**Hand-over after the visit: 7 m optical link cable**

The customer runs data halls and links switches in the same or the next rack. They want a ready-made 40 Gbit/s active optical cable: 7 m of fibre with a QSFP+ plug fixed to each end, four 10 Gbit/s lanes each way. Volume is 100,000 cables a year. It is a middle-priced product: cost counts, but a dead link costs them more.

**Must fit (SFF-8436 cage and connector)**
- Plug section 18.35 x 8.5 mm, 52.4 mm from head shoulder to tip.
- Cage stop meets a face 4.2 mm behind the tip, 10.6 mm wide and 1.2 mm deep. Cage flaps latch 29.6 mm behind that face.
- Card edge 16.4 x 1.0 mm, 2.5 mm past the stop face, 38 contacts at 0.8 mm. One card face lies 2.25 mm from the plug's label side; the cage's heat sink presses on the other side.
- Outside the cage: 19 mm wide and 13.5 mm high at most, because ports sit side by side and in rows.
- The cabinet door is 90 mm from the cage mouths. Fibre may not bend tighter than 30 mm.

**Use**
- Swapped live, by hand, without tools, in a full panel. Release under 30 N; each cage flap takes 4 to 7 N to lift.
- A latched plug survives 100 N on the cable; the release survives an 80 N tug.
- 3.3 V, 1.5 W an end at most. Case 0 to 70 °C, dry indoor air.
- The host must still pass its radio-emission test.
- Complete cable under 180 g.

**Our means:** clean room for die bonding and fibre work, board assembly, presswork, moulding, machining and turning. Regular suppliers cover castings, extrusions, plating, springs, rubber, optics, semiconductors and fasteners.

## Design

## What the port and the panel demand

I design for 125 N on the cable and 90 N on the release, above the 100 and 80 N asked. Neither load may reach the fibres. Below, x runs toward the nose from the head's shoulder and z toward the label from the shells' seam.

The card position settles which way up the board lies. With 1 mm shell walls, the label side has 2.25 − 1 = 1.25 mm above the card. The other side has 8.5 − 2.25 − 1 − 1 = 4.25 mm. All tall parts go there, facing the heat sink.

## Main choices

| Question | Chosen | Alternative and why it loses |
|---|---|---|
| Light from board to fibre | Lens block with a 45° mirror, fibres parallel to the board | Fibres bent down onto the dies: they need a 30 mm radius and have 4.25 mm |
| Release | Slider with a long pull tab | Hinged bail on the head: an 11.6 mm head in a 13.5 mm row leaves 1.9 mm for a finger |
| Shell | Two hollow zinc castings | Machined halves: at three minutes each, 400,000 a year take 20,000 spindle hours |
| Cable hold | Yarn crimped to a metal anchor | Shells clamping the jacket: the jacket can creep, and the yarn carries nothing |

Solid zinc would fill about 12 cm³ a plug, or 80 g. Two plugs and 48 g of cable would then exceed 180 g, so the shells are hollowed.

## Letting go of the cage

The flaps drop behind shoulders at x = 18.6. A 0.4 mm steel slider runs in a groove on each flank. Its arms dip into the latch pockets and rise on a 22° ramp to a crest. Pulled back 2.3 mm, the crest's top stands 0.26 mm behind the shoulder plane and 9.12 mm from the centreline. That clears the shoulder's chamfer, which starts at 8.875 mm, yet stays inside the shell's half width of 9.175 mm.

A 1.7 mm lug on each arm moves in a 4.0 mm pocket of the cover, which stops both ends of travel. At 90 N each lug takes 45 N, or 45 / (1.7 × 0.4) = 66 MPa in shear.

Two springs of 0.25 mm wire, 1.8 mm outside with 15 active coils, have a rate of about 0.6 N/mm each. Pressed from 10 to 8.2 mm they return the slider with 2.2 N together, rising to 5 N at full pull. With 7 N flaps and friction of 0.4, release takes 2 × 7 × (tan 44° + 0.4) + 5 = 24 N. Other rubbing may bring it to 26 to 30 N.

The tab reaches 42.6 mm behind the shell. Its rails pass beside the boot, its first crossbar under the boot and its end bar under the cable.

## Keeping the pull off the fibres

The load runs from yarn through sleeve and anchor to the shells and their shoulders. The anchor's hexagon flange sits in a slot of both shells, so the cable cannot twist the fibres. At its yarn grooves the anchor has 4.4 mm² of brass: 125 / 4.4 = 28 MPa. The fibres slide freely in its 1.5 mm bore.

Each latch shoulder offers two strips 1.2 mm high. About 0.5 mm of their depth is used, because the flap rests on the slider: 62.5 / (2 × 1.2 × 0.5) = 52 MPa on the zinc.

## Turning the light

A 12-fibre MT ferrule is bought. Its outer four fibres on each side serve the lasers and photodiodes, which leaves a gap between transmitter and receiver. The lens block's two posts enter the ferrule's pin holes, and a spring clip presses the two together. I estimate 9 N, to be tested.

## Heat and shielding

The dies' heat crosses the board to a 10 × 9 mm pad on the cover. Two smaller pads lead heat to the base, under the cage's heat sink. All are 1 mm thick, squeezed to 0.8 mm. The large pad has 89 mm² against 30 mm² for the two others, so it also holds the board down on the base's tongues. At 3 W/mK its resistance is 0.0008 / (3 × 0.000089) = 3 K/W.

Conductive cords of 0.6 mm lie in grooves 0.48 mm deep along the seam and are squeezed 20%.

## Materials and processes at 200,000 plugs a year

| Piece | Material | Process | What it asks of the shape |
|---|---|---|---|
| Base, cover | zinc, copper and nickel plated | die casting, drilling; base tapped | draft; flank grooves open to the seam, so no slides |
| Slider | stainless 304 | progressive die | one thickness throughout |
| Pull tab | TPU | moulded over the slider | slots in the steel for the plastic to key through |
| Spring | stainless 301 | coiling | a pocket that guides it |
| Anchor | brass C360 | turned from hexagon bar | everything round but the flange |
| Crimp sleeve | copper | cut tube, crimped | thin, soft wall |
| Boot | TPE | moulded round a core pin | bore open at both ends |
| Board | FR4, six layers | etched, routed, bevelled | notches round the nose screws |
| Lens block | PPSU | moulded with one slide | posts and fibre lenses on the slide |
| Ferrule clip | stainless 301 | progressive die | radii of 0.8 mm or more in 0.2 mm strip |
| Pads | filled silicone | die cut | plain outlines |
| Gasket | conductive silicone | moulded | bends in one plane |
| Label | PET | die cut | plain outline |

Bought: dies, small board components, ferrules, fibre cable, M1.6 × 8 countersunk screws, tape and straps. The head's screws sit in wells, so one screw length serves all four places.

## Order of assembly

1. Solder the board, glue and bond the dies, then align and glue the lens block.
2. Mould the tab on the slider. The two form a closed ring, so thread them on the cable with boot, sleeve and anchor before the ferrule goes on.
3. Fix and polish the fibres in the ferrule, crimp the sleeve and push the boot over it. Seat the ferrule on the lens block and snap on the clip.
4. Hook the slider over the cover and stick the large pad in. Swing cable end and board into the cover together.
5. Stick gaskets and small pads on the base. Lay the springs in the cover, close, drive four screws and add the label.
6. Program, test, coil, tape and strap.

## Check against the brief

| Target | Verdict |
|---|---|
| Cage section, length, stop, latch and card | Met in outline: given sizes used; stop recess 11 wide, 1.4 deep. The 38 contacts are to be checked on the board's layout |
| 7 m of cable | Met: 12.4 coil turns of 0.56 m and 0.16 m of leads make 7.1 m |
| 19 × 13.5 mm outside the cage | Height met: 11.8 overall. Width missed by about 0.05 mm on one side at worst: the tab is 18.9 wide, and the slider's 0.1 mm side play can carry its edge to 9.55 mm from the centreline. The tab must narrow to 18.6 mm, which keeps its edge within 9.3 + 0.1 = 9.4 mm but thins the plastic outside the steel |
| Cable turns within 90 mm | Met sideways and toward the label: boot end 46 + radius 30 + half the cable 1.5 = 77.5 mm. To be tested away from the label, where the cable meets the tab's end bar |
| Fibre bend 30 mm or more | Missed in the packed coil: one lead steps 5 mm aside within 12 mm of its boot, a radius of at most (12² + 5²) / (2 × 5) = 17 mm. The other turns 16° near its boot, its tangents meeting 3.5 mm from it: at most 3.5 / tan 8° = 25 mm. Both must be laid wider. In use, to be tested at the boot |
| Release under 30 N | To be tested: estimated 17 to 20 N with 4 N flaps, 26 to 30 N with 7 N. That can reach the limit; if the test shows it does, the slider needs a gentler ramp or softer springs |
| 100 N on the cable | To be tested: anchor and shoulders have margin; the shells' rib behind the flange and the crimp are unproven |
| 80 N on the release | To be tested: at 90 N the tab's rails see 13 MPa, but its end bar also bends. That stress must be worked out, and the bar deepened if it is too high |
| 1.5 W an end | To be tested: the dies take 0.96 W, leaving 0.54 W for the rest |
| Case 0 to 70 °C | To be tested at both ends: at 70 °C, lasers estimated at 82 °C, against the 85 °C I allow |
| Live plugging | To be tested: the board's layout must include a soft-start circuit to limit the surge. The tab needs no tool, but a hand's reach to it in a full panel is to be tried |
| Four lanes each way at 10 Gbit/s | To be tested |
| Radio emission | To be tested in a full host |
| Under 180 g | Met: about 145 g by estimate, 48 g of it cable |
| Middle price | Not costed: castings, optics and assembly must be priced before release |

Weak spots still open: stiff cage flaps use up the release margin, and the lasers have only about 3 K in hand, so their heat path must be worked out before the board is laid out. The boot's ribs would close only at a bend of roughly 11 mm or less, so its tapered core, not the ribs, must hold the 30 mm; its stiffness is still to be worked out. The plug is not watertight.

I have not yet drawn the narrower tab or the wider-laid leads in the model below. Both hold up its release: the tab before its mould is cut, the leads before a cable is packed.

design.py (build123d, millimetres) builds the pieces and their assembly, and ends with product, the parts list, where each made piece names the folder of its shop programs. Its other words: bodies: what moves as one, the first standing still; joins: how the copies of a body hold; joints: a tree, each at 0 in the pose drawn; flexible: thin and springy; stops: copies that meet at the end of a range; springs: their two ends; cables: drawn only; order: each copy with the way it comes from, and how far; show: about six seconds of the product at work; set: formed after fitting; in_place: wound, tied or threaded where it sits; yearly: how many are made in a year; spec: the ratings, loads, sizes and flows of such a product; tools: tool points with their payload.

FILE: design.py
"""40G QSFP+ active optical cable, 7 m: two like plugs on a coiled fibre cable.

A plug's x runs toward the nose from the head's shoulder, its z toward the label from the seam of the shells.
"""
from math import atan2, cos, degrees, radians, sin, tan

from build123d import *


# Faces that mate with a QSFP+ cage and its connector (SFF-8436)
WIDTH, HEIGHT, TIP = 18.35, 8.5, 52.4
STOP, STOP_W, STOP_DEPTH = TIP - 4.2, 11, 1.4  # recess for the cage's stop
LATCH = STOP - 29.6  # the shoulders behind which the cage's flaps drop
LEAD_L, LEAD_DEPTH = 0.5, 0.3  # a lifted flap slides off over this chamfer
CARD_EDGE, CARD_W, CARD_T = STOP + 2.5, 16.4, 1
CARD_Z = HEIGHT / 2 - 2.25  # the card's face on the label side
MOUTH, GUARD_T = 44.6, 2.3  # the side walls end here; the base runs on as a guard
LIP_END, LIP_W, LIP_T = 51.2, 13.7, 0.65  # and the cover as a lip

# Shells
REAR, STEP, COVER_HEAD, BASE_HEAD = -18, -11.2, 5.75, 5.85
DRAFT, CORE_DRAFT, EDGE_R, PLAY = 0.6, 2.5, 0.3, 0.1
FLOOR, ROOM_FROM, ROOM_TO, NARROW = HEIGHT / 2 - 1, -11.4, 43.4, 5.4
BAY = (25, 37.7, 7)  # from, to and half width
ROOMS = [(ROOM_FROM, ROOM_TO, 3.7), (2, ROOM_TO, NARROW), BAY]
TRACK_GAP = 0.2  # between the nose's bulkheads and the board
DOWEL, DOWEL_D, DOWEL_H = (-0.6, 7.1), 1.4, 1  # cast on the base, to pilot the cover
ARROW_X, ARROW_R, ARROW_DEPTH = -6.5, 2.1, 0.3
LABEL_X, LABEL_SUNK = 20.75, 0.15
LABEL_L, LABEL_W, LABEL_T, LABEL_R = 31.5, 15.2, 0.1, 0.5

# Screws, M1.6
HEAD_SCREW, NOSE_SCREW = (-3.7, 6.2), (40.5, 7.2)
SCREW_D, SCREW_PITCH, SCREW_HEAD, SCREW_HOLE, SCREW_SUNK = 1.6, 0.35, 2.4, 1.7, 0.05
SCREW_L = 8
WELL_D, WELL_Z = 3, COVER_HEAD - 0.9  # the head's screws sit in wells, so that one length serves all four
TAP_DRILL, TAP_DEPTH, DRILL_DEPTH = 1.25, 3.9, 4.5

# Release slider
SHEET, BEND_R, ARM_R = 0.4, 0.4, 0.6
STROKE = 2.3  # brings the crest under the tip of the cage's flap
BRIDGE_END, CHEEK_Z = -12, -5.6
ARM_Y, ARM_H, ARM_END = 8.95, 4.6, 17.2  # ARM_Y is the middle of the sheet
GROOVE_Y = ARM_Y - SHEET / 2 - PLAY
RAMP_X, VALLEY_X, CREST_X, ARM_TIP, SLOT_END = 13.4, 18.2, 20.8, 22, 22.3
POCKET_Y, VALLEY_Y, CREST_Y, FOOT_Y, CREST_H = 7.8, 8, 9.05, 8, 2.2  # a gentle ramp, and a crest within the shell's width
LUG_FROM, LUG_TO, LUG_H = 9.6, 11.3, 1.2
WINDOW_FROM, WINDOW_TO, WINDOW_H = -6.3, -3.3, 2.3
FINGER_X, FINGER_H, FINGER_TIP = -5.6, 1.3, 7
TAIL_END, TAIL_Y, TAIL_LOW, TAIL_HIGH = -24, 8.3, -4.7, 0.1
KEYS, KEY_W, KEY_H = (-21, -22.8), 1, 3.4  # the tab's plastic runs through these slots
ARM_PATH = [(TAIL_END, TAIL_Y), (REAR - 1.5, TAIL_Y), (REAR - 0.4, ARM_Y), (RAMP_X, ARM_Y),
            (VALLEY_X, VALLEY_Y), (CREST_X, CREST_Y), (ARM_TIP, FOOT_Y)]  # valley and foot ride on the pocket's floor
SPRING_D, SPRING_WIRE, SPRING_L, SPRING_FREE = 1.8, 0.25, 8.2, 10  # stout enough not to buckle in the open cover
SPRING_Y, SPRING_Z, SPRING_POCKET = 7.6, 0.5, SPRING_D / 2 + PLAY  # it lies deeper in the cover than its axis

# Pull tab, from its front face: edge, openings and side, as corners with their radius
TAB_X, TAB_L, TAB_W = -18.6, 42, 18.9
TAB_LOW, TAB_HIGH, TAB_T, TAB_R = -5.4, 2.8, 2.3, 0.5
TAB_EDGE = [(0, TAB_W / 2, 0), (-5, TAB_W / 2, 25), (-10, 8.8, 20), (-16, 9.3, 12), (-21, 8.1, 8), (-24.5, 9.3, 8), (-40.8, 9.3, 5.5), (-TAB_L, 2.5, 15)]
TAB_GAP = [(1, 7.3, 0), (-20, 7.3, 5)]
TAB_EYE = [(-22.2, 7.6, 3.2), (-39.6, 7.6, 4.6)]
TAB_SWEEP = [(-14.5, -4.5, 12), (-21, -6.4, 7), (-32, -2.3, 14), (-TAB_L - 1, -5.4, 0)]  # it dips clear of the boot and of a straight cable
TAB_SIDE = [(0, TAB_LOW, 0), (-7.5, TAB_LOW, 15), *TAB_SWEEP, *((x, z + TAB_T, r) for x, z, r in TAB_SWEEP[::-1]),
            (-9, -2.6, 5), (-3, TAB_HIGH, 2), (0, TAB_HIGH, 0)]

# Cable, anchor and crimp sleeve
CABLE_D = 3
FLANGE_X, FLANGE_AF, FLANGE_T = -14.2, 8, 1.4  # a hexagon, so that the cable can't twist the fibres
FLANGE_D = FLANGE_AF / cos(radians(30))
FLANGE_PLAY = 0.25  # before the flange, at the floor of its drafted slot; the gasket's end holds it against the rear wall
SHOULDER_D, SHOULDER_L = 4.2, 1.2  # lies in the shells' rib and stops the sleeve
BARREL_D, BARREL_L, ANCHOR_BORE, ANCHOR_CHAMFER = 3.2, 6.9, 1.5, 0.1
SPIGOT_D, SPIGOT_FROM, ANCHOR_L = 2.2, 7.4, 10.8  # goes inside the jacket and bears the crimp
YARN_GROOVES, YARN_W, YARN_D = (2.2, 3.8, 5.4), 0.8, 2.8
CRIMP_BORE, CRIMP_WALL = CABLE_D - 0.2, 0.45

# Boot
COLLAR_FROM, COLLAR_TO, COLLAR_W, COLLAR_H, NECK_D = -16.8, -15.3, 9.4, 8, 6.8
BOOT_W, BOOT_H, BOOT_R, BOOT_BLEND = 10, 9.2, 2.6, -23
CONE_FROM, CONE_D, BOOT_END, BOOT_END_D = -25.5, 9.2, -46, 5
SLOTS, SLOT_W, SLOT_PITCH, CORE_D, CORE_END_D = 10, 0.8, 1.9, 6.6, 4.2

# Board and optical engine, with z from the board's back toward its parts
BOARD_FROM, BOARD_REAR_W, BOARD_WIDE, BOARD_BAY_W = 3, 13, 24, 15.5
NOTCH_FROM, NOTCH_TO, BOARD_NECK_W = NOSE_SCREW[0] - 1.8, NOSE_SCREW[0] + 1.8, 11  # round the screw bosses
BEVEL_L, BEVEL_ANGLE, CARD_CHAMFER = 0.5, 30, 0.4
MT_W, MT_H, MT_L, MT_FLANGE = 6.4, 2.5, 8, (2, 7, 3)  # MT ferrule of IEC 61754-5
MT_PIN, MT_PIN_PITCH, FIBRE_PITCH = 0.7, 4.6, 0.25
LENS_X, LENS_L, LENS_W, LENS_H, LENS_WALL, LENS_WEB = 16.5, 7.5, 9, 3.5, 1.2, 1.1
BEAM_X, BEAM_Z = 2.5, MT_FLANGE[2] / 2 + 0.05  # the board under its flange keeps the ferrule from tipping
ARRAY, ARRAY_Y = (0.6, 1.3, 0.25), 1
LANES = [side * (ARRAY_Y + (k - 1.5) * FIBRE_PITCH) for side in (1, -1) for k in range(4)]
CHIP, CHIP_Y, DIE_GAP = (2, 2.2, 0.25), 1.4, 0.2
CHIP_X = LENS_X + BEAM_X + (ARRAY[0] + CHIP[0]) / 2 + DIE_GAP
WIRE_D, WIRE_SPAN = 0.025, 0.4  # gold bond wires from die to die
LENSLET_R, LENSLET_H, FOCUS = 0.25, 0.03, 0.37  # FOCUS: from a lens to its die or fibre
DIE_ROOM, LENS_RECESS = ARRAY[2] + FOCUS + LENSLET_H, FOCUS + LENSLET_H
MIRROR_W, MIRROR_FOOT, MIRROR_TOP = 6, BEAM_Z - 0.3, BEAM_Z + 1
POST_D, POST_L, POST_TIP = MT_PIN - 0.01, 1.4, 0.3
BARB, BARB_W, BARB_Z, BARB_H = 0.3, 2, 0.8, 0.7  # on the lens block's flanks

# Ferrule clip as fitted: each leg leans in to a crest, then flares as a lead-in
CLIP_T, CLIP_R, CLIP_W, CLIP_FORK, CLIP_HOLE, CLIP_HOLE_X = 0.2, 0.8, 6.4, 3.6, 2, -2
CLIP_LEG, CLIP_LEAN, CLIP_LAND, FLARE_L, FLARE = 2.4, 10, 0.22, 0.8, 30
CLIP_FREE = 8  # degrees that each leg is bent further than it sits: 9 N on the ferrule
CLIP_Z = LENS_H + CLIP_T / 2
JAW_FROM, JAW_TO, JAW_L, JAW_R, JAW_WINDOW = -4, 5.5, 3.4, 1.2, (BARB_W + 0.4, BARB_H + 0.2)  # the long jaws keep the back straight
JAW_Y = (LENS_W + CLIP_T) / 2  # to the middle of the sheet
CREST_OFF = 0.06  # from the face that a leg presses to the corner of its middle line
LEG = [(CREST_OFF + CLIP_LEG * tan(radians(CLIP_LEAN)), 0), (CREST_OFF, -CLIP_LEG), (CREST_OFF + FLARE_L * tan(radians(FLARE)), -CLIP_LEG - FLARE_L)]
LEG_PATH = [*((-MT_L - x, z) for x, z in LEG[::-1]), *((LENS_L + x, z) for x, z in LEG)]
JAW_PATH = [(-JAW_Y, -JAW_L), (-JAW_Y, 0), (JAW_Y, 0), (JAW_Y, -JAW_L)]

# Thermal pads, each on a pedestal: one under the dies on the cover, two beside the lanes on the base, on which the cage's heat sink rides
PAD, PAD_X, PAD_T, PAD_GAP, PAD_R = (10, 9), 22.2, 1, 0.8, 1
TOP_PAD, TOP_PAD_AT = (4.5, 3.5), (27.3, 5.1)

# Shielding gasket, in a groove of the base's seam: from the anchor's flange, which it earths, to the nose screw
GASKET_D, GASKET_R, CHANNEL_W, CHANNEL_DEPTH = 0.6, 0.6, 0.7, 0.48
GASKET_Y, GASKET_STEP = (4.7, (BOARD_REAR_W + CHANNEL_W) / 2, (BOARD_BAY_W + CHANNEL_W) / 2), BOARD_WIDE - 0.7
GASKET_PATH = [(FLANGE_X + FLANGE_T - 0.1, 4.2), (ROOM_FROM + 1, GASKET_Y[0]), (0, GASKET_Y[0]), (BOARD_FROM - 1, GASKET_Y[1]),
               (GASKET_STEP, GASKET_Y[1]), (GASKET_STEP, GASKET_Y[2]), (NOTCH_FROM, GASKET_Y[2])]

# The coil, clockwise: angle, middle radius, width, middle height and layer step of the bundle
COIL_AT = (-50, 113.5)
COIL = [(234, 93.5, 15, 4.6, 2.6), (210, 91.5, 19, 3.7, 2.2), (185, 90.5, 24, 3.1, 1.6), (155, 90.5, 27.5, 3.5, 1.6),
        (123, 90.5, 19.5, 7.5, 2.2), (94, 89, 15, 10.5, 2.6), (72, 87.5, 16.5, 11, 2.6), (52, 85.5, 17, 8.5, 2.6),
        (32, 85.5, 19, 5.5, 2.6), (14, 85.5, 24, 5, 3), (-6, 88.5, 29, 4.5, 3), (-28, 88.5, 25, 5, 3),
        (-48, 88.5, 19, 5.5, 2.6), (-68, 89.5, 17.5, 4.8, 2.5), (-90, 91, 19.5, 3.8, 2.2), (-108, 92, 17, 4.2, 2.5)]
LAY = [(u, layer) for layer, across in ((1, (-3, -1, 1, 3)), (0, (4, 2, 0, -2, -4)), (-1, (-3, -1, 1, 3))) for u in across]  # each turn's place
NEAR_TAPE, FAR_TAPE, FAR_STRAP, NEAR_STRAP = 0, 5, 8, 12  # rows of COIL
NEAR_LEAD, FAR_LEAD = [(-58, 5, 8.6), (-75, 16.5, 9.6), (-90, 28.5, 9.6)], [(-38, 208.5, 7.8), (-24, 211.8, 8.5)]
TAPE_W, TAPE_T, TAPE_LOOP = 9, 0.2, (15.6, 8.6, 3.8)
STRAP_W, STRAP_T, STRAP_LOOP, STRAP_TAIL, TAIL_RISE = 14, 0.8, (25, 15), 11, 35
FAR_PLUG, FAR_TURN = (36, 208), -6.5
LEAN = degrees(atan2(BASE_HEAD - HEIGHT / 2, TIP))
UP, DOWN = (0, 0, 1), (0, 0, -1)


def outline(corners, plane=Plane.XY):
    """A face through corners (u, v, radius)."""
    with BuildSketch(plane) as face:
        with BuildLine():
            FilletPolyline(*[c[:2] for c in corners], radius=[c[2] for c in corners], close=True)
        make_face()
    return face.sketch


def both_sides(corners):
    return [*corners, *((x, -y, r) for x, y, r in corners[::-1] if y)]


def strip(x0, x1, y0, y1, r=0, z=0):
    return outline([(x0, y0, r), (x1, y0, r), (x1, y1, r), (x0, y1, r)], Plane.XY.offset(z))


def pair(x, y, z=0):
    return (x, y, z), (x, -y, z)


def block(x0, x1, half, height, r=EDGE_R, corner=0, draft=DRAFT):
    with BuildPart() as part:
        extrude(strip(x0, x1, -half, half, corner), height, dir=UP, taper=draft)
        fillet(part.edges().group_by(Axis.Z)[-1], r)
    return part.part


def shell_half(tip, lip_t, head, rear, spring_z):
    """What base and cover share, standing on the seam."""
    out = WIDTH
    ramp, valley, lead = RAMP_X - STROKE, VALLEY_X - STROKE - ARM_R, LATCH + LEAD_L
    with BuildPart() as flank:  # groove of the slider's arm, with the latch pocket and its shoulder
        extrude(outline([(STEP - 1, GROOVE_Y, 0), (ramp, GROOVE_Y, 0), (valley, POCKET_Y, 0), (LATCH, POCKET_Y, 0),
                         (LATCH, WIDTH / 2 - LEAD_DEPTH, 0), (lead, WIDTH / 2, 0), (lead, out, 0), (STEP - 1, out, 0)]), ARM_H / 2 + PLAY, dir=UP)
        extrude(strip(valley + 1, SLOT_END, POCKET_Y, out, 0.4), CREST_H / 2 + PLAY, dir=UP)
        extrude(strip(FINGER_X - SPRING_L, FINGER_X + SHEET + 2 * PLAY, SPRING_Y - SPRING_POCKET, out), spring_z + SPRING_POCKET, dir=UP)  # spring pocket
        mirror(about=Plane.XZ)
    with BuildPart() as half:
        add(block(STEP, tip, WIDTH / 2, HEIGHT / 2))
        add(block(STEP, 0, WIDTH / 2, head))
        add(block(REAR, STEP + 1, GROOVE_Y, rear, BEND_R))
        add(flank.part, mode=Mode.SUBTRACT)
        extrude(strip(MOUTH, TIP + 1, -out, out), HEIGHT / 2 - lip_t, dir=UP, taper=CORE_DRAFT, mode=Mode.SUBTRACT)
        for x0, x1, y in ROOMS:
            add(block(x0, x1, y, FLOOR, 0.4, 0.8, CORE_DRAFT), mode=Mode.SUBTRACT)
        # Seats of the boot's collar and the anchor's flange
        for x0, x1, w, h in ((COLLAR_FROM, COLLAR_TO, COLLAR_W, COLLAR_H), (FLANGE_X, FLANGE_X + FLANGE_T + FLANGE_PLAY, FLANGE_D, FLANGE_AF)):
            extrude(strip(x0 - 0.15, x1 + 0.15, -w / 2 - 0.25, w / 2 + 0.25, 0.4), h / 2 + PLAY, dir=UP, taper=2, mode=Mode.SUBTRACT)
        for x0, x1, d in ((REAR - 1, COLLAR_TO - 0.5, NECK_D), (COLLAR_FROM, ROOM_FROM + 1, SHOULDER_D + PLAY)):
            with BuildSketch(Plane.YZ.offset(x0)):
                Circle(d / 2)
            extrude(amount=x1 - x0, mode=Mode.SUBTRACT)
    return half.part


def board_corners(r=0.6):
    """The board's plan: narrow between the latch pockets, and notched at the nose screws."""
    steps = [(BOARD_FROM, BOARD_WIDE, BOARD_REAR_W), (BOARD_WIDE, NOTCH_FROM, BOARD_BAY_W), (NOTCH_FROM, NOTCH_TO, BOARD_NECK_W)]
    card = [(NOTCH_TO, CARD_W / 2, r), (CARD_EDGE - CARD_CHAMFER, CARD_W / 2, 0), (CARD_EDGE, CARD_W / 2 - CARD_CHAMFER, 0)]
    return both_sides([(x, w / 2, r) for x0, x1, w in steps for x in (x0, x1)] + card)


def base_casting():
    with BuildPart() as base:
        add(shell_half(TIP, GUARD_T, BASE_HEAD, BASE_HEAD, -SPRING_Z))
        with BuildSketch():  # the gasket's groove
            with BuildLine():
                FilletPolyline(*GASKET_PATH, radius=GASKET_R)
            trace(line_width=CHANNEL_W)
            mirror(about=Plane.XZ)
        extrude(amount=CHANNEL_DEPTH, dir=UP, mode=Mode.SUBTRACT)
        with BuildSketch(), Locations(*pair(*DOWEL)):
            Circle(DOWEL_D / 2)
        extrude(amount=DOWEL_H, dir=DOWN, taper=2 * CORE_DRAFT)
        (x, y), (length, width), top = TOP_PAD_AT, TOP_PAD, PAD_GAP + CARD_T - CARD_Z
        for side in (1, -1):  # pedestals of the top pads
            extrude(strip(BAY[0] - 0.2, x + length / 2 + 0.2, side * (y - width / 2 - 0.15), side * (BAY[2] + 0.5), 0.4, FLOOR), FLOOR - top, dir=DOWN, taper=CORE_DRAFT)
        extrude(strip(STOP, TIP + 1, -STOP_W / 2, STOP_W / 2, 0.2, HEIGHT / 2), STOP_DEPTH, dir=DOWN, mode=Mode.SUBTRACT)
        with BuildSketch():  # tongues that enter the cover; the pad presses the board onto them
            add(strip(BOARD_FROM + 1, BOARD_WIDE - 1, NARROW, BOARD_REAR_W / 2))
            add(strip(BAY[0] + 1, BAY[1] - 1, BAY[2], BOARD_BAY_W / 2))
            mirror(about=Plane.XZ)
        extrude(amount=CARD_Z - CARD_T, dir=DOWN)
        extrude(strip(ROOM_TO, MOUTH, -CARD_W / 2, CARD_W / 2), CARD_Z - CARD_T - TRACK_GAP, dir=DOWN)  # bulkhead
    return base.part


def make_base():
    with BuildPart() as base:
        add(base_casting())
        with Locations(Plane.XY.rotated((180, 0, 0))):
            with Locations(*pair(*HEAD_SCREW)):
                Hole(SCREW_D / 2, TAP_DEPTH)
                Hole(TAP_DRILL / 2, DRILL_DEPTH)
            with Locations(*pair(*NOSE_SCREW)):
                Hole(SCREW_D / 2)
    return base.part


def cover_casting():
    top = HEIGHT / 2
    lip_root = MOUTH + (top - LIP_T) * tan(radians(CORE_DRAFT))
    with BuildPart() as cover:
        add(shell_half(LIP_END, LIP_T, COVER_HEAD, COVER_HEAD - SHEET - PLAY, SPRING_Z))
        with BuildSketch(), Locations(*pair(*DOWEL)):
            Circle((DOWEL_D + PLAY) / 2)
        extrude(amount=DOWEL_H + 0.3, dir=UP, taper=2 * CORE_DRAFT, mode=Mode.SUBTRACT)
        with BuildSketch(Plane.XY.offset(COVER_HEAD)), Locations(*pair(*HEAD_SCREW)):
            Circle(WELL_D / 2)
        extrude(amount=COVER_HEAD - WELL_Z, dir=DOWN, taper=2 * CORE_DRAFT, mode=Mode.SUBTRACT)
        with BuildSketch(Plane.XY.offset(WELL_Z)), Locations(*pair(*HEAD_SCREW)):  # their countersinks are cast
            Circle(SCREW_HEAD / 2 + SCREW_SUNK)
        extrude(amount=(SCREW_HEAD - SCREW_D) / 2 + PLAY, dir=DOWN, taper=45, mode=Mode.SUBTRACT)
        with BuildSketch(Plane.XY.offset(FLOOR)), Locations((PAD_X, 0)):  # pedestal of the thermal pad
            RectangleRounded(*PAD, PAD_R)
        extrude(amount=FLOOR - CARD_Z - PAD_GAP, dir=DOWN, taper=2 * CORE_DRAFT)
        with BuildSketch():
            add(strip(lip_root, TIP, LIP_W / 2, WIDTH))
            mirror(about=Plane.XZ)
        extrude(amount=top, dir=UP, mode=Mode.SUBTRACT)
        with BuildSketch():  # pockets whose ends stop the slider's lugs
            add(strip(LUG_FROM - STROKE, LUG_TO, GROOVE_Y, WIDTH))
            mirror(about=Plane.XZ)
        extrude(amount=ARM_H / 2 + LUG_H + PLAY, dir=UP, mode=Mode.SUBTRACT)
        with BuildSketch():  # the board's seat
            add(outline(board_corners()))
            offset(amount=PLAY)
        extrude(amount=CARD_Z + PLAY, dir=UP, mode=Mode.SUBTRACT)
        extrude(strip(NOTCH_TO - PLAY, TIP, -CARD_W / 2 - PLAY, CARD_W / 2 + PLAY, 0.7), CARD_Z + TRACK_GAP, dir=UP, mode=Mode.SUBTRACT)
        with BuildSketch(Plane.XY.offset(top)), Locations((LABEL_X, 0)):
            RectangleRounded(LABEL_L + 0.4, LABEL_W + 0.4, 0.6)
        extrude(amount=-LABEL_SUNK, mode=Mode.SUBTRACT)
        with BuildSketch(Plane.XY.offset(COVER_HEAD)), Locations((ARROW_X, 0)):  # arrow that points the way out
            RegularPolygon(ARROW_R, 3, rotation=180)
        extrude(amount=-ARROW_DEPTH, mode=Mode.SUBTRACT)
    return cover.part


def make_cover():
    with BuildPart() as cover:
        add(cover_casting())
        with Locations(*pair(*HEAD_SCREW, WELL_Z)):
            Hole(SCREW_HOLE / 2)
        with Locations(*pair(*NOSE_SCREW, HEIGHT / 2)):
            CounterSinkHole(SCREW_HOLE / 2, SCREW_HEAD / 2 + SCREW_SUNK, counter_sink_angle=90)
    return cover.part


def make_screw():
    head = (SCREW_HEAD - SCREW_D) / 2
    with BuildPart() as screw:
        Cylinder(SCREW_D / 2, SCREW_L, align=(Align.CENTER, Align.CENTER, Align.MAX))
        Cone(SCREW_D / 2, SCREW_HEAD / 2, head, align=(Align.CENTER, Align.CENTER, Align.MAX))
        with PolarLocations(0, 2, angular_range=180):  # cross recess
            Wedge(1.6, 0.7, 0.35, 0.55, 0, 1.05, 0.35, rotation=(-90, 0, 0), align=(Align.CENTER, Align.MIN, Align.CENTER), mode=Mode.SUBTRACT)
    return screw.part

def slider_side():
    """Cheek, arm and tail as seen from the side, from the bridge's front edge round to its rear edge."""
    a, c, r, top = ARM_H / 2, CREST_H / 2, 0.2, COVER_HEAD - SHEET - BEND_R
    return [(BRIDGE_END, top, 0), (BRIDGE_END, a, 0.4), (LUG_FROM, a, 0.1), (LUG_FROM, a + LUG_H, r), (LUG_TO, a + LUG_H, r), (LUG_TO, a, 0.1),
            (ARM_END, a, 0.5), (ARM_END, c, r), (ARM_TIP, c, 0.7), (ARM_TIP, -c, 0.7), (ARM_END, -c, r), (ARM_END, -a, 0.5),
            (BRIDGE_END, -a, 0.4), (BRIDGE_END, CHEEK_Z, 0.5), (REAR, CHEEK_Z, 0.5), (REAR, TAIL_LOW, r),
            (TAIL_END, TAIL_LOW, 0.5), (TAIL_END, TAIL_HIGH, 0.5), (REAR, TAIL_HIGH, r), (REAR, top, 0)]


def make_slider():
    outer, inner, top = ARM_Y + SHEET / 2, ARM_Y - SHEET / 2, COVER_HEAD - SHEET - BEND_R
    root = FINGER_X - BEND_R
    with BuildPart() as slider:
        with BuildSketch():  # the arm dips into the latch pocket and rises to the crest that lifts the cage's flap
            with BuildLine():
                FilletPolyline(*ARM_PATH, radius=ARM_R + SHEET / 2)
            trace(line_width=SHEET)
        extrude(amount=HEIGHT, both=True)
        extrude(outline(slider_side(), Plane.XZ), WIDTH, both=True, mode=Mode.INTERSECT)
        with BuildSketch(Plane.XZ):
            with Locations(*[(x, (TAIL_LOW + TAIL_HIGH) / 2) for x in KEYS]):
                SlotOverall(KEY_H, KEY_W, rotation=90)
            with Locations(((WINDOW_FROM + WINDOW_TO) / 2, SPRING_Z)):
                RectangleRounded(WINDOW_TO - WINDOW_FROM, WINDOW_H, 0.2)
        extrude(amount=WIDTH, both=True, mode=Mode.SUBTRACT)
        # The finger, bent in from the window, takes the spring
        extrude(outline([(root - 1, outer, 0), (FINGER_X + SHEET, outer, BEND_R + SHEET), (FINGER_X + SHEET, FINGER_TIP, 0),
                         (FINGER_X, FINGER_TIP, 0), (FINGER_X, inner, BEND_R), (root - 1, inner, 0)], Plane.XY.offset(SPRING_Z)), FINGER_H / 2, both=True)
        mirror(about=Plane.XZ)
        bridge = [(outer, top - 1, 0), (outer, COVER_HEAD, BEND_R + SHEET), (-outer, COVER_HEAD, BEND_R + SHEET), (-outer, top - 1, 0),
                  (-inner, top - 1, 0), (-inner, COVER_HEAD - SHEET, BEND_R), (inner, COVER_HEAD - SHEET, BEND_R), (inner, top - 1, 0)]
        extrude(outline(bridge, Plane.YZ.offset(REAR)), BRIDGE_END - REAR, dir=(1, 0, 0))
    return slider.part


def tab_body():
    with BuildPart() as tab:
        with BuildSketch():
            add(outline(both_sides(TAB_EDGE)))
            add(outline(both_sides(TAB_GAP)), mode=Mode.SUBTRACT)
            add(outline(both_sides(TAB_EYE)), mode=Mode.SUBTRACT)
        extrude(amount=HEIGHT, both=True)
        extrude(outline(TAB_SIDE, Plane.XZ), WIDTH, both=True, mode=Mode.INTERSECT)
        walls = tab.faces().filter_by(lambda f: abs(f.normal_at().Z) < 0.01 and f.center().X < -0.1)
        fillet(walls.edges().filter_by(lambda e: abs(e.tangent_at().Z) < 0.99), TAB_R)
    return tab.part


def make_tab():
    slider = make_slider()
    with BuildPart() as tab:
        add(tab_body())
        with Locations((-TAB_X, 0, 0)):
            add(slider, mode=Mode.SUBTRACT)
    return tab.part


def make_spring():
    with BuildPart() as spring:
        with BuildSketch():
            Circle(SPRING_D / 2)
            Circle(SPRING_D / 2 - SPRING_WIRE, mode=Mode.SUBTRACT)
        extrude(amount=SPRING_L)
    return spring.part


def make_anchor():
    bore, c = ANCHOR_BORE / 2, ANCHOR_CHAMFER
    with BuildPart() as anchor:
        with BuildSketch(Plane.XZ):
            Polygon((bore, 0), (SHOULDER_D / 2, 0), (SHOULDER_D / 2, SHOULDER_L), (BARREL_D / 2, SHOULDER_L), (BARREL_D / 2, BARREL_L), (SPIGOT_D / 2, SPIGOT_FROM),
                    (SPIGOT_D / 2, ANCHOR_L - c), (SPIGOT_D / 2 - c, ANCHOR_L), (bore + c, ANCHOR_L), (bore, ANCHOR_L - c), align=None)
            with Locations(*[(YARN_D / 2, z) for z in YARN_GROOVES]):  # the yarn is pinched in these grooves
                Rectangle(1, YARN_W, align=Align.MIN, mode=Mode.SUBTRACT)
        revolve(axis=Axis.Z)
        with BuildSketch():
            RegularPolygon(FLANGE_D / 2, 6)
            Circle(bore, mode=Mode.SUBTRACT)
        extrude(amount=-FLANGE_T)
    return anchor.part


def make_sleeve():
    """As crimped, in the anchor's frame: a bead in each yarn groove, and the end closed on jacket and spigot."""
    land, root, deep = BARREL_D / 2, YARN_D / 2, (BARREL_D - YARN_D) / 2
    beads = [p for z in YARN_GROOVES for p in ((land, z), (root, z + deep), (root, z + YARN_W - deep), (land, z + YARN_W))]
    bore = [(land, SHOULDER_L), *beads, (land, BARREL_L), (CRIMP_BORE / 2, SPIGOT_FROM), (CRIMP_BORE / 2, ANCHOR_L)]
    with BuildPart() as sleeve:
        with BuildSketch(Plane.XZ):
            Polygon(*[(r + CRIMP_WALL, z) for r, z in bore], *bore[::-1], align=None)
        revolve(axis=Axis.Z)
    return sleeve.part


def boot_bore():
    """Half of the bore's section: a seat on the sleeve, then a taper to the jacket."""
    seat, crimp, end = BARREL_D / 2 + CRIMP_WALL, CRIMP_BORE / 2 + CRIMP_WALL, FLANGE_X - ANCHOR_L
    return [(COLLAR_TO, SHOULDER_D / 2), (FLANGE_X - BARREL_L, seat - 0.03), (FLANGE_X - SPIGOT_FROM, crimp + 0.1), (end - 0.2, crimp + 0.05),
            (end - 1, CABLE_D / 2 + 0.2), (BOOT_END, CABLE_D / 2)]


def boot_body():
    with BuildPart() as boot:
        with BuildSketch(Plane.YZ.offset(BOOT_BLEND)) as foot:
            RectangleRounded(BOOT_W, BOOT_H, BOOT_R)
        with BuildSketch(Plane.YZ.offset(CONE_FROM)):
            RectangleRounded(CONE_D, CONE_D, CONE_D / 2 - 0.01)
        loft()
        extrude(foot.sketch, REAR - BOOT_BLEND, dir=(1, 0, 0))
        with BuildSketch(Plane.YZ.offset(COLLAR_FROM)):
            RectangleRounded(COLLAR_W, COLLAR_H, 1.5)
        extrude(amount=COLLAR_TO - COLLAR_FROM)
        with BuildSketch():
            Polygon((BOOT_END, 0), (CONE_FROM, 0), (CONE_FROM, CONE_D / 2), (BOOT_END, BOOT_END_D / 2), align=None)
            with Locations(*[(CONE_FROM - k * SLOT_PITCH, 0) for k in range(SLOTS)]):
                Rectangle(SLOT_W, CONE_D, align=(Align.MAX, Align.MIN), mode=Mode.SUBTRACT)
            Polygon((BOOT_END, 0), (COLLAR_FROM, 0), (COLLAR_FROM, NECK_D / 2), (CONE_FROM, NECK_D / 2), (CONE_FROM, CORE_D / 2), (BOOT_END, CORE_END_D / 2), align=None)
        revolve(axis=Axis.X)
    return boot.part


def make_boot():
    with BuildPart() as boot:
        add(boot_body())
        with BuildSketch():
            Polygon((COLLAR_TO, 0), *boot_bore(), (BOOT_END, 0), align=None)
        revolve(axis=Axis.X, mode=Mode.SUBTRACT)
    return boot.part


def make_board():
    drop = BEVEL_L * tan(radians(BEVEL_ANGLE))
    with BuildPart() as board:
        extrude(outline(board_corners()), CARD_T, dir=UP)
        with BuildSketch(Plane.XZ):
            for z, way in ((0, 1), (CARD_T, -1)):
                Polygon(*[(CARD_EDGE - BEVEL_L, z), (CARD_EDGE, z), (CARD_EDGE, z + way * drop)][::way], align=None)
        extrude(amount=CARD_W, both=True, mode=Mode.SUBTRACT)
    return board.part


def make_die(size):
    with BuildPart() as die:
        Box(*size, align=(Align.CENTER, Align.CENTER, Align.MIN))
    return die.part


def make_lens():
    """Origin on the board, under the face that meets the ferrule."""
    inner, web = LENS_W / 2 - LENS_WALL, DIE_ROOM + LENS_WEB
    with BuildPart() as pocket:  # its 45 degree wall is the mirror
        top, head, foot, front = LENS_H + 0.5, BEAM_X + BEAM_Z - MIRROR_TOP, BEAM_X + BEAM_Z - MIRROR_FOOT, LENS_L - LENS_WALL
        extrude(outline([(head - 0.1, top, 0), (head, MIRROR_TOP, 0), (foot, MIRROR_FOOT, 0), (foot + 1, web, 0), (front - 0.1, web, 0), (front, top, 0)], Plane.XZ), MIRROR_W / 2, both=True)
        fillet(pocket.edges().filter_by_position(Axis.Z, 0, LENS_H), 0.25)
    with BuildPart() as lens:
        extrude(outline(both_sides([(0, LENS_W / 2, 0), (LENS_H, LENS_W / 2, JAW_R)]), Plane.ZY), LENS_L, dir=(1, 0, 0))
        fillet(lens.faces().sort_by(Axis.X)[-1].edges().filter_by_position(Axis.Z, 0.1, LENS_H), CLIP_R)
        add(block(LENS_WALL, LENS_L - LENS_WALL, inner, DIE_ROOM, 0.25, 0.5, draft=0), mode=Mode.SUBTRACT)
        add(pocket.part, mode=Mode.SUBTRACT)
        with BuildSketch(Plane.YZ.offset(LENS_L / 2)):  # barbs for the clip's jaws
            with Locations((LENS_W / 2, BARB_Z)):
                Polygon((0, 0), (BARB, 0), (BARB, 0.2), (0, BARB_H), align=None)
            mirror(about=Plane.YZ)
        extrude(amount=BARB_W / 2, both=True)
        with BuildSketch(Plane.YZ), Locations((0, BEAM_Z)):
            RectangleRounded(3.3, 1, 0.2)
        extrude(amount=LENS_RECESS, mode=Mode.SUBTRACT)
        with BuildSketch(Plane.YZ), Locations(*[(y, BEAM_Z) for y in (MT_PIN_PITCH / 2, -MT_PIN_PITCH / 2)]):
            Circle(POST_D / 2)
        extrude(amount=POST_TIP - POST_L)
        extrude(lens.faces().group_by(Axis.X)[0], POST_TIP, taper=30)  # tapered tips lead the ferrule on
        with Locations(*[(BEAM_X, y, DIE_ROOM + LENSLET_R - LENSLET_H) for y in LANES]):  # four lenses over each die
            Sphere(LENSLET_R)
        with Locations(*[(LENS_RECESS + LENSLET_R - LENSLET_H, y, BEAM_Z) for y in LANES]):  # and one before each fibre
            Sphere(LENSLET_R, rotation=(0, 90, 0))
    return lens.part


def make_ferrule():
    """Origin in the middle of the polished face."""
    with BuildPart() as ferrule:
        Box(MT_L, MT_W, MT_H, align=(Align.MAX, Align.CENTER, Align.CENTER))
        with Locations((-MT_L, 0, 0)):
            Box(*MT_FLANGE, align=(Align.MIN, Align.CENTER, Align.CENTER))
        with BuildSketch(Plane.YZ), GridLocations(MT_PIN_PITCH, 0, 2, 1):
            Circle(MT_PIN / 2)
        extrude(amount=-MT_L, mode=Mode.SUBTRACT)
        with Locations((-MT_L / 2, 0, MT_H / 2)):  # glue window
            Box(2.4, 3, MT_H, mode=Mode.SUBTRACT)
        with Locations((-MT_L, 0, 0)):  # the fibres' way in
            Box(MT_L, 3.2, 1.2, mode=Mode.SUBTRACT)
    return ferrule.part


def make_clip():
    """The legs press ferrule and lens block together on the fibres' axis; the side jaws snap over the block's barbs."""
    root = (CLIP_R + CLIP_T / 2) * (1 + sin(radians(CLIP_LEAN))) + CLIP_LAND
    with BuildPart() as clip:
        for plane, path, r, width in ((Plane.XZ.offset(-CLIP_W / 2), LEG_PATH, CLIP_R, CLIP_W), (Plane.YZ.offset(JAW_FROM), JAW_PATH, JAW_R, JAW_TO - JAW_FROM)):
            with BuildSketch(plane):
                with BuildLine():
                    FilletPolyline(*path, radius=r + CLIP_T / 2)
                trace(line_width=CLIP_T)
            extrude(amount=width, dir=plane.z_dir)
        with BuildSketch(Plane.XZ), Locations((LENS_L / 2, BARB_Z - PLAY - CLIP_Z)):
            RectangleRounded(*JAW_WINDOW, 0.1, align=(Align.CENTER, Align.MIN))
        extrude(amount=LENS_W, both=True, mode=Mode.SUBTRACT)
        with Locations((-MT_L, 0, -root), (LENS_L, 0, -root)):  # the forks straddle the fibres, and the lens block's gate
            Box(CLIP_LEG, CLIP_FORK, CLIP_Z, align=(Align.CENTER, Align.CENTER, Align.MAX), mode=Mode.SUBTRACT)
        with Locations((CLIP_HOLE_X, 0, CLIP_T)):
            Hole(CLIP_HOLE / 2)
    return clip.part


def make_sheet(length, width, thickness, r):
    with BuildPart() as sheet:
        with BuildSketch():
            RectangleRounded(length, width, r)
        extrude(amount=thickness)
    return sheet.part


def make_pad():
    return make_sheet(*PAD, PAD_T, PAD_R)


def make_top_pad():
    return make_sheet(*TOP_PAD, PAD_T, PAD_R)


def make_gasket():
    with BuildPart() as gasket:
        with BuildLine() as path:
            FilletPolyline(*GASKET_PATH, radius=GASKET_R)
        with BuildSketch(path.wire() ^ 0):
            Circle(GASKET_D / 2)
        sweep(path=path.wire())
    return gasket.part


def make_label():
    return make_sheet(LABEL_L, LABEL_W, LABEL_T, LABEL_R)


def make_tape():
    w, h, r = TAPE_LOOP
    with BuildPart() as tape:
        with BuildSketch(Plane.XZ):
            RectangleRounded(w + 2 * TAPE_T, h + 2 * TAPE_T, r + TAPE_T)
            RectangleRounded(w, h, r, mode=Mode.SUBTRACT)
        extrude(amount=TAPE_W / 2, both=True)
    return tape.part


def make_strap(tail=0):
    """A loop that stands on z = 0; its end laps over the top, or runs out from below as a tail."""
    w, h = STRAP_LOOP
    with BuildPart() as strap:
        with BuildSketch(Plane.XZ), Locations((0, h / 2)):
            if tail:
                with Locations(Pos((w - h) / 2, 0) * Rot(0, 0, TAIL_RISE) * Pos(0, -h / 2)):
                    Rectangle(tail, STRAP_T, align=Align.MIN)
            else:
                SlotOverall(w + 2 * STRAP_T, h + 2 * STRAP_T)
                Rectangle(w, h, align=Align.MIN, mode=Mode.INTERSECT)
            SlotOverall(w, h)
            SlotOverall(w - 2 * STRAP_T, h - 2 * STRAP_T, mode=Mode.SUBTRACT)
        extrude(amount=STRAP_W / 2, both=True)
    return strap.part


PLUGS = [Pos(0, 0, BASE_HEAD) * Rot(0, LEAN, 0), Pos(*FAR_PLUG, BASE_HEAD) * Rot(0, 0, FAR_TURN) * Rot(0, LEAN, 0)]
ENGINE = Pos(0, 0, CARD_Z) * Rot(180, 0, 0)
LENS = ENGINE * Pos(LENS_X, 0, CARD_T)
BACKWARD = Rot(0, -90, 0)


def at(place, x, y=0, z=0):
    return list((place * Pos(x, y, z)).position)


def way(place, x, y=0, z=0):
    return list(Vector(at(place, x, y, z)) - place.position)


def on_coil(row, z=None):
    angle, radius, _, height, _ = COIL[row]
    return Pos(*COIL_AT) * Rot(0, 0, angle) * Pos(radius, 0, height if z is None else z)


def cable_run():
    """From the near anchor clockwise round the coil to the far one; each turn moves on one place between the straps."""
    near, far = PLUGS
    points = [at(near, FLANGE_X - ANCHOR_L), at(near, BOOT_END), *NEAR_LEAD]
    for k in range((len(LAY) - 1) * len(COIL) + FAR_TAPE + 1):
        turn, row = divmod(k, len(COIL))
        moved = min(max((row - FAR_STRAP) / (NEAR_STRAP - FAR_STRAP), 0), 1)
        across, layer = (a + (b - a) * moved for a, b in zip(LAY[turn], LAY[min(turn + 1, len(LAY) - 1)]))
        points.append(at(on_coil(row), across * (COIL[row][2] - CABLE_D) / 8, 0, layer * COIL[row][4]))
    points += [*FAR_LEAD, at(far, BOOT_END), at(far, FLANGE_X - ANCHOR_L)]
    ways = [list((Vector(b) - Vector(a)).normalized()) for a, b in zip(points[1:-3], points[3:-1])]
    return [["frame", list(p), w] for p, w in zip(points, [way(near, -1)] * 2 + ways + [way(far, 1)] * 2)]


def bond_wires(p):
    """A signal wire and a return wire for each lane, from its array to the chip beside it."""
    x, lens = BEAM_X + (ARRAY[0] + DIE_GAP) / 2, p * LENS
    return [{"d": WIRE_D, "finish": "gold", "through": [["frame", at(lens, x + end * WIRE_SPAN / 2, y + dy, ARRAY[2]), way(lens, 0.6, 0, -0.8 * end)] for end in (-1, 1)]}
            for y in LANES for dy in (-FIBRE_PITCH / 4, FIBRE_PITCH / 4)]


def plug_order(n):
    """The ferrule is clipped to the engine on the bench; cable end and engine then swing into the cover together, and the base closes it."""
    p = PLUGS[n - 1]
    up, down, back = way(p, 0, 0, 1), way(p, 0, 0, -1), way(p, -1)

    def put(names, side, travel=15):
        return {"put": [name if name[0] == "@" else f"{name}-{n}" for name in names], "from": side, "travel": travel}

    def two(name, side):
        return {"put": [f"{name}-{2 * n - 1}", f"{name}-{2 * n}"], "from": side, "travel": 15}

    # Slider, boot, sleeve and anchor are threaded on the cable before its ferrule is glued on
    return {"group": f"plug {n}", "steps": [
        put(["Cover"], up),
        {"group": f"release {n}", "steps": [put(["Slider"], up), {"put": [f"Pull tab-{n}"], "in_place": "poured"}]},  # injected round the tails
        {**put([f"@release {n}"], back, 50), "turn": {"at": at(p, BRIDGE_END, 0, COVER_HEAD - SHEET), "axis": way(p, 0, 1), "angle": 10}},
        put(["Thermal pad"], down),
        {"group": f"cable end {n}", "steps": [put(["Anchor"], up), put(["Crimp sleeve"], back), put(["Boot"], back)]},
        {"group": f"engine {n}", "steps": [put(["Board"], down), put(["Laser array", "Photodiode array"], down), put(["Laser driver", "Receiver amplifier"], down),
                                           put(["Lens block"], down), put(["Ferrule"], back), put(["Ferrule clip"], down)]},
        {**put([f"@cable end {n}", f"@engine {n}"], way(p, 1, 0, -0.3), 60), "turn": {"at": at(p, BOOT_END + 8), "axis": way(p, 0, 1), "angle": 14}},
        {"group": f"base {n}", "steps": [put(["Base"], down), two("Gasket", up), two("Top pad", up)]},
        two("Spring", down), put([f"@base {n}"], down), two("Head screw", up), two("Nose screw", up), put(["Label"], up)]}

if __name__ == "__main__":
    base, cover, slider, tab, spring = make_base(), make_cover(), make_slider(), make_tab(), make_spring()
    anchor, sleeve, boot, pad, label, tape = make_anchor(), make_sleeve(), make_boot(), make_pad(), make_label(), make_tape()
    board, lens, ferrule, clip, array, chip = make_board(), make_lens(), make_ferrule(), make_clip(), make_die(ARRAY), make_die(CHIP)
    screw, top_pad, gasket = make_screw(), make_top_pad(), make_gasket()
    assembly = Compound(children=[
        *[p * Rot(180, 0, 0) * base for p in PLUGS],  # Base
        *[p * cover for p in PLUGS],  # Cover
        *[p * Pos(s) * screw for p in PLUGS for s in pair(*HEAD_SCREW, WELL_Z - SCREW_SUNK)],  # Head screw
        *[p * Pos(s) * screw for p in PLUGS for s in pair(*NOSE_SCREW, HEIGHT / 2 - SCREW_SUNK)],  # Nose screw
        *[p * Pos(LABEL_X, 0, HEIGHT / 2 - LABEL_SUNK) * label for p in PLUGS],  # Label
        *[p * slider for p in PLUGS],  # Slider
        *[p * Pos(TAB_X, 0, 0) * tab for p in PLUGS],  # Pull tab
        *[p * Pos(s) * BACKWARD * spring for p in PLUGS for s in pair(FINGER_X, SPRING_Y, SPRING_Z)],  # Spring
        *[p * Pos(FLANGE_X, 0, 0) * BACKWARD * Rot(0, 0, 30) * anchor for p in PLUGS],  # Anchor
        *[p * Pos(FLANGE_X, 0, 0) * BACKWARD * sleeve for p in PLUGS],  # Crimp sleeve
        *[p * boot for p in PLUGS],  # Boot
        *[p * ENGINE * board for p in PLUGS],  # Board
        *[p * LENS * Pos(BEAM_X, ARRAY_Y, 0) * array for p in PLUGS],  # Laser array
        *[p * LENS * Pos(BEAM_X, -ARRAY_Y, 0) * array for p in PLUGS],
        *[p * ENGINE * Pos(CHIP_X, CHIP_Y, CARD_T) * chip for p in PLUGS],  # Laser driver
        *[p * ENGINE * Pos(CHIP_X, -CHIP_Y, CARD_T) * chip for p in PLUGS],  # Receiver amplifier
        *[p * LENS * lens for p in PLUGS],  # Lens block
        *[p * LENS * Pos(0, 0, BEAM_Z) * ferrule for p in PLUGS],  # Ferrule
        *[p * LENS * Pos(0, 0, CLIP_Z) * clip for p in PLUGS],  # Ferrule clip
        *[p * Pos(PAD_X, 0, CARD_Z) * pad for p in PLUGS],  # Thermal pad
        *[p * ENGINE * Pos(s) * top_pad for p in PLUGS for s in pair(*TOP_PAD_AT, CARD_T)],  # Top pad
        *[p * Pos(0, 0, GASKET_D / 2 - CHANNEL_DEPTH) * Rot(turn, 0, 0) * gasket for p in PLUGS for turn in (0, 180)],  # Gasket
        *[on_coil(row) * tape for row in (NEAR_TAPE, FAR_TAPE)],  # Tape band
        on_coil(FAR_STRAP, 0) * make_strap(),  # Strap-1
        on_coil(NEAR_STRAP, 0) * make_strap(STRAP_TAIL),  # Tailed strap-1
    ])


SCREW = {"bought": f"countersunk micro screw M1.6 x {SCREW_L}, head {SCREW_HEAD}, cross recess, with locking patch", "material": "stainless steel 304", "finish": "stainless steel",
         "threads": [{"male": True, "d": SCREW_D, "pitch": SCREW_PITCH, "from": [0, 0, -0.5], "to": [0, 0, -SCREW_L]}]}
ENDS = list(enumerate(PLUGS, 1))
DIES = {"Laser array": "VCSEL array 1 x 4, 850 nm, 10 Gb/s, on ceramic carrier, 0.06 W", "Photodiode array": "PIN photodiode array 1 x 4, 850 nm, 10 Gb/s, on ceramic carrier",
        "Laser driver": "quad VCSEL driver, 10 Gb/s, bare die, 3.3 V 0.5 W", "Receiver amplifier": "quad transimpedance and limiting amplifier, 10 Gb/s, bare die, 3.3 V 0.4 W"}
product = {
    "name": "40G QSFP+ active optical cable, 7 m",
    "yearly": 100000,
    "pieces": {
        "Base": {"folder": "base", "material": "zinc", "finish": "nickel"},
        "Cover": {"folder": "cover", "material": "zinc", "finish": "nickel"},
        "Slider": {"folder": "slider", "material": "stainless steel 304", "finish": "stainless steel"},  # half-hard strip
        "Pull tab": {"folder": "pull_tab", "material": "TPU", "finish": "#e3c3a0 plastic"},  # a stiff grade of 70 Shore D
        "Spring": {"folder": "spring", "material": "stainless spring steel 301", "finish": "stainless steel"},
        "Anchor": {"folder": "anchor", "material": "brass C360", "finish": "brass"},
        "Crimp sleeve": {"folder": "crimp_sleeve", "material": "copper", "finish": "copper", "set": True},
        "Boot": {"folder": "boot", "material": "TPE", "finish": "black rubber"},
        "Board": {"folder": "board", "material": "FR4", "finish": "#14544a plastic"},
        "Lens block": {"folder": "lens_block", "material": "PPSU", "finish": "clear"},
        "Ferrule clip": {"folder": "ferrule_clip", "material": "stainless spring steel 301", "finish": "stainless steel", "flexible": True},
        "Thermal pad": {"folder": "thermal_pad", "material": "silicone", "finish": "grey rubber"},  # filled, 3 W/mK
        "Top pad": {"folder": "top_pad", "material": "silicone", "finish": "grey rubber"},  # filled, 3 W/mK
        "Gasket": {"folder": "gasket", "material": "silicone", "finish": "dark grey rubber"},  # conductive, filled with nickel-graphite
        "Label": {"folder": "label", "material": "PET", "finish": "white plastic"},
        "Head screw": SCREW,
        "Nose screw": SCREW,
        **{name: {"bought": die, "finish": "dark grey plastic", "grams": 0.001 if "array" in name else 0.003} for name, die in DIES.items()},
        "Ferrule": {"bought": "MT ferrule, 12 fibres, multimode", "material": "PPS-GF40", "finish": "black plastic", "grams": 0.2},
        "Tape band": {"bought": "adhesive paper tape 9 wide", "material": "card", "finish": "#fcc93c plastic", "grams": 0.1},  # paper, stuck round the cable's turns
        "Strap": {"bought": "hook-and-loop tape 14 wide, cut to 82", "material": "fabric", "finish": "black fabric", "grams": 0.7},
        "Tailed strap": {"bought": "hook-and-loop tape 14 wide, cut to 95", "material": "fabric", "finish": "black fabric", "grams": 0.8},
    },
    "bodies": {"frame": [], **{f"slider {n}": [f"Slider-{n}", f"Pull tab-{n}"] for n, _ in ENDS}},
    "joins": [[f"{a}-{n}", f"{b}-{n}", how] for n, _ in ENDS for a, b, how in (
        ("Pull tab", "Slider", "overmould"), ("Crimp sleeve", "Anchor", "crimp"), ("Label", "Cover", "glue"), ("Lens block", "Board", "glue"),
        ("Ferrule clip", "Lens block", "snap"),
        ("Thermal pad", "Cover", "glue"),  # it sticks by its own tack
        *((die, "Board", "glue") for die in DIES))]  # bond wires to the supply, ground and signal lands beside them carry their current
    + [[f"{name}-{2 * n - k}", f"Base-{n}", "glue"] for n, _ in ENDS for name in ("Top pad", "Gasket") for k in (1, 0)],  # by their tack, and by silicone adhesive
    "joints": [{"name": f"release {n}", "type": "slide", "on": "frame", "moves": f"slider {n}", "at": at(p, FINGER_X), "axis": way(p, -1), "range": [0, STROKE]} for n, p in ENDS],
    "stops": [{"joint": f"release {n}", "at": end, "between": [f"Slider-{n}", f"Cover-{n}"]} for n, _ in ENDS for end in (0, STROKE)],
    "springs": [{"copy": f"Spring-{2 * n - k}", "from": ["frame", at(p, FINGER_X - SPRING_L, y, SPRING_Z)], "to": [f"slider {n}", at(p, FINGER_X, y, SPRING_Z)]}
                for n, p in ENDS for k, y in ((1, SPRING_Y), (0, -SPRING_Y))],
    "cables": [{"d": CABLE_D, "finish": "#ff5a1f plastic", "through": cable_run()},  # bought; its yarn and jacket are crimped under the sleeves
               *({"d": 1, "finish": "#3fb5c4 plastic", "through": [["frame", at(p, FLANGE_X - ANCHOR_L), way(p, 1)], ["frame", at(p, ROOM_FROM), way(p, 1)],
                                                                    ["frame", at(p * LENS, -MT_L, 0, BEAM_Z), way(p, 1)]]} for p in PLUGS),  # eight fibres as one strand, glued in the ferrule and free to slide in anchor and jacket
               *(wire for p in PLUGS for wire in bond_wires(p))],
    "order": [plug_order(1), {"put": ["@plug 1"], "from": [0, 0, 1], "travel": 30}, plug_order(2), {"put": ["@plug 2"], "from": [0, 0, 1], "travel": 30},
              {"put": ["Tape band-1", "Tape band-2", "Strap-1", "Tailed strap-1"], "in_place": "wound"}],
    "show": [{"move": {f"release {n}": to}, "seconds": seconds} for n, _ in ENDS for to, seconds in ((STROKE, 1.2), (0, 0.4), (STROKE, 1), (0, 0.4))],
    "spec": {"mates": [["Base-1", "QSFP module"], ["Ferrule-1", "MT ferrule"]], "volts": 3.3, "watts": 3, "grams": 145,  # 1.5 W a plug at most; the mass takes in 48 g of cable
             "loads": [{"on": "Anchor-1", "newtons": 125, "way": way(PLUGS[0], -1)}, {"on": "Pull tab-1", "newtons": 90, "way": way(PLUGS[0], -1)}, {"joint": "release 1", "newtons": 30}],
             "swap": {"pull": way(PLUGS[0], -1), "grip": "Pull tab-1", "release": "release 1", "tools": False}},
}
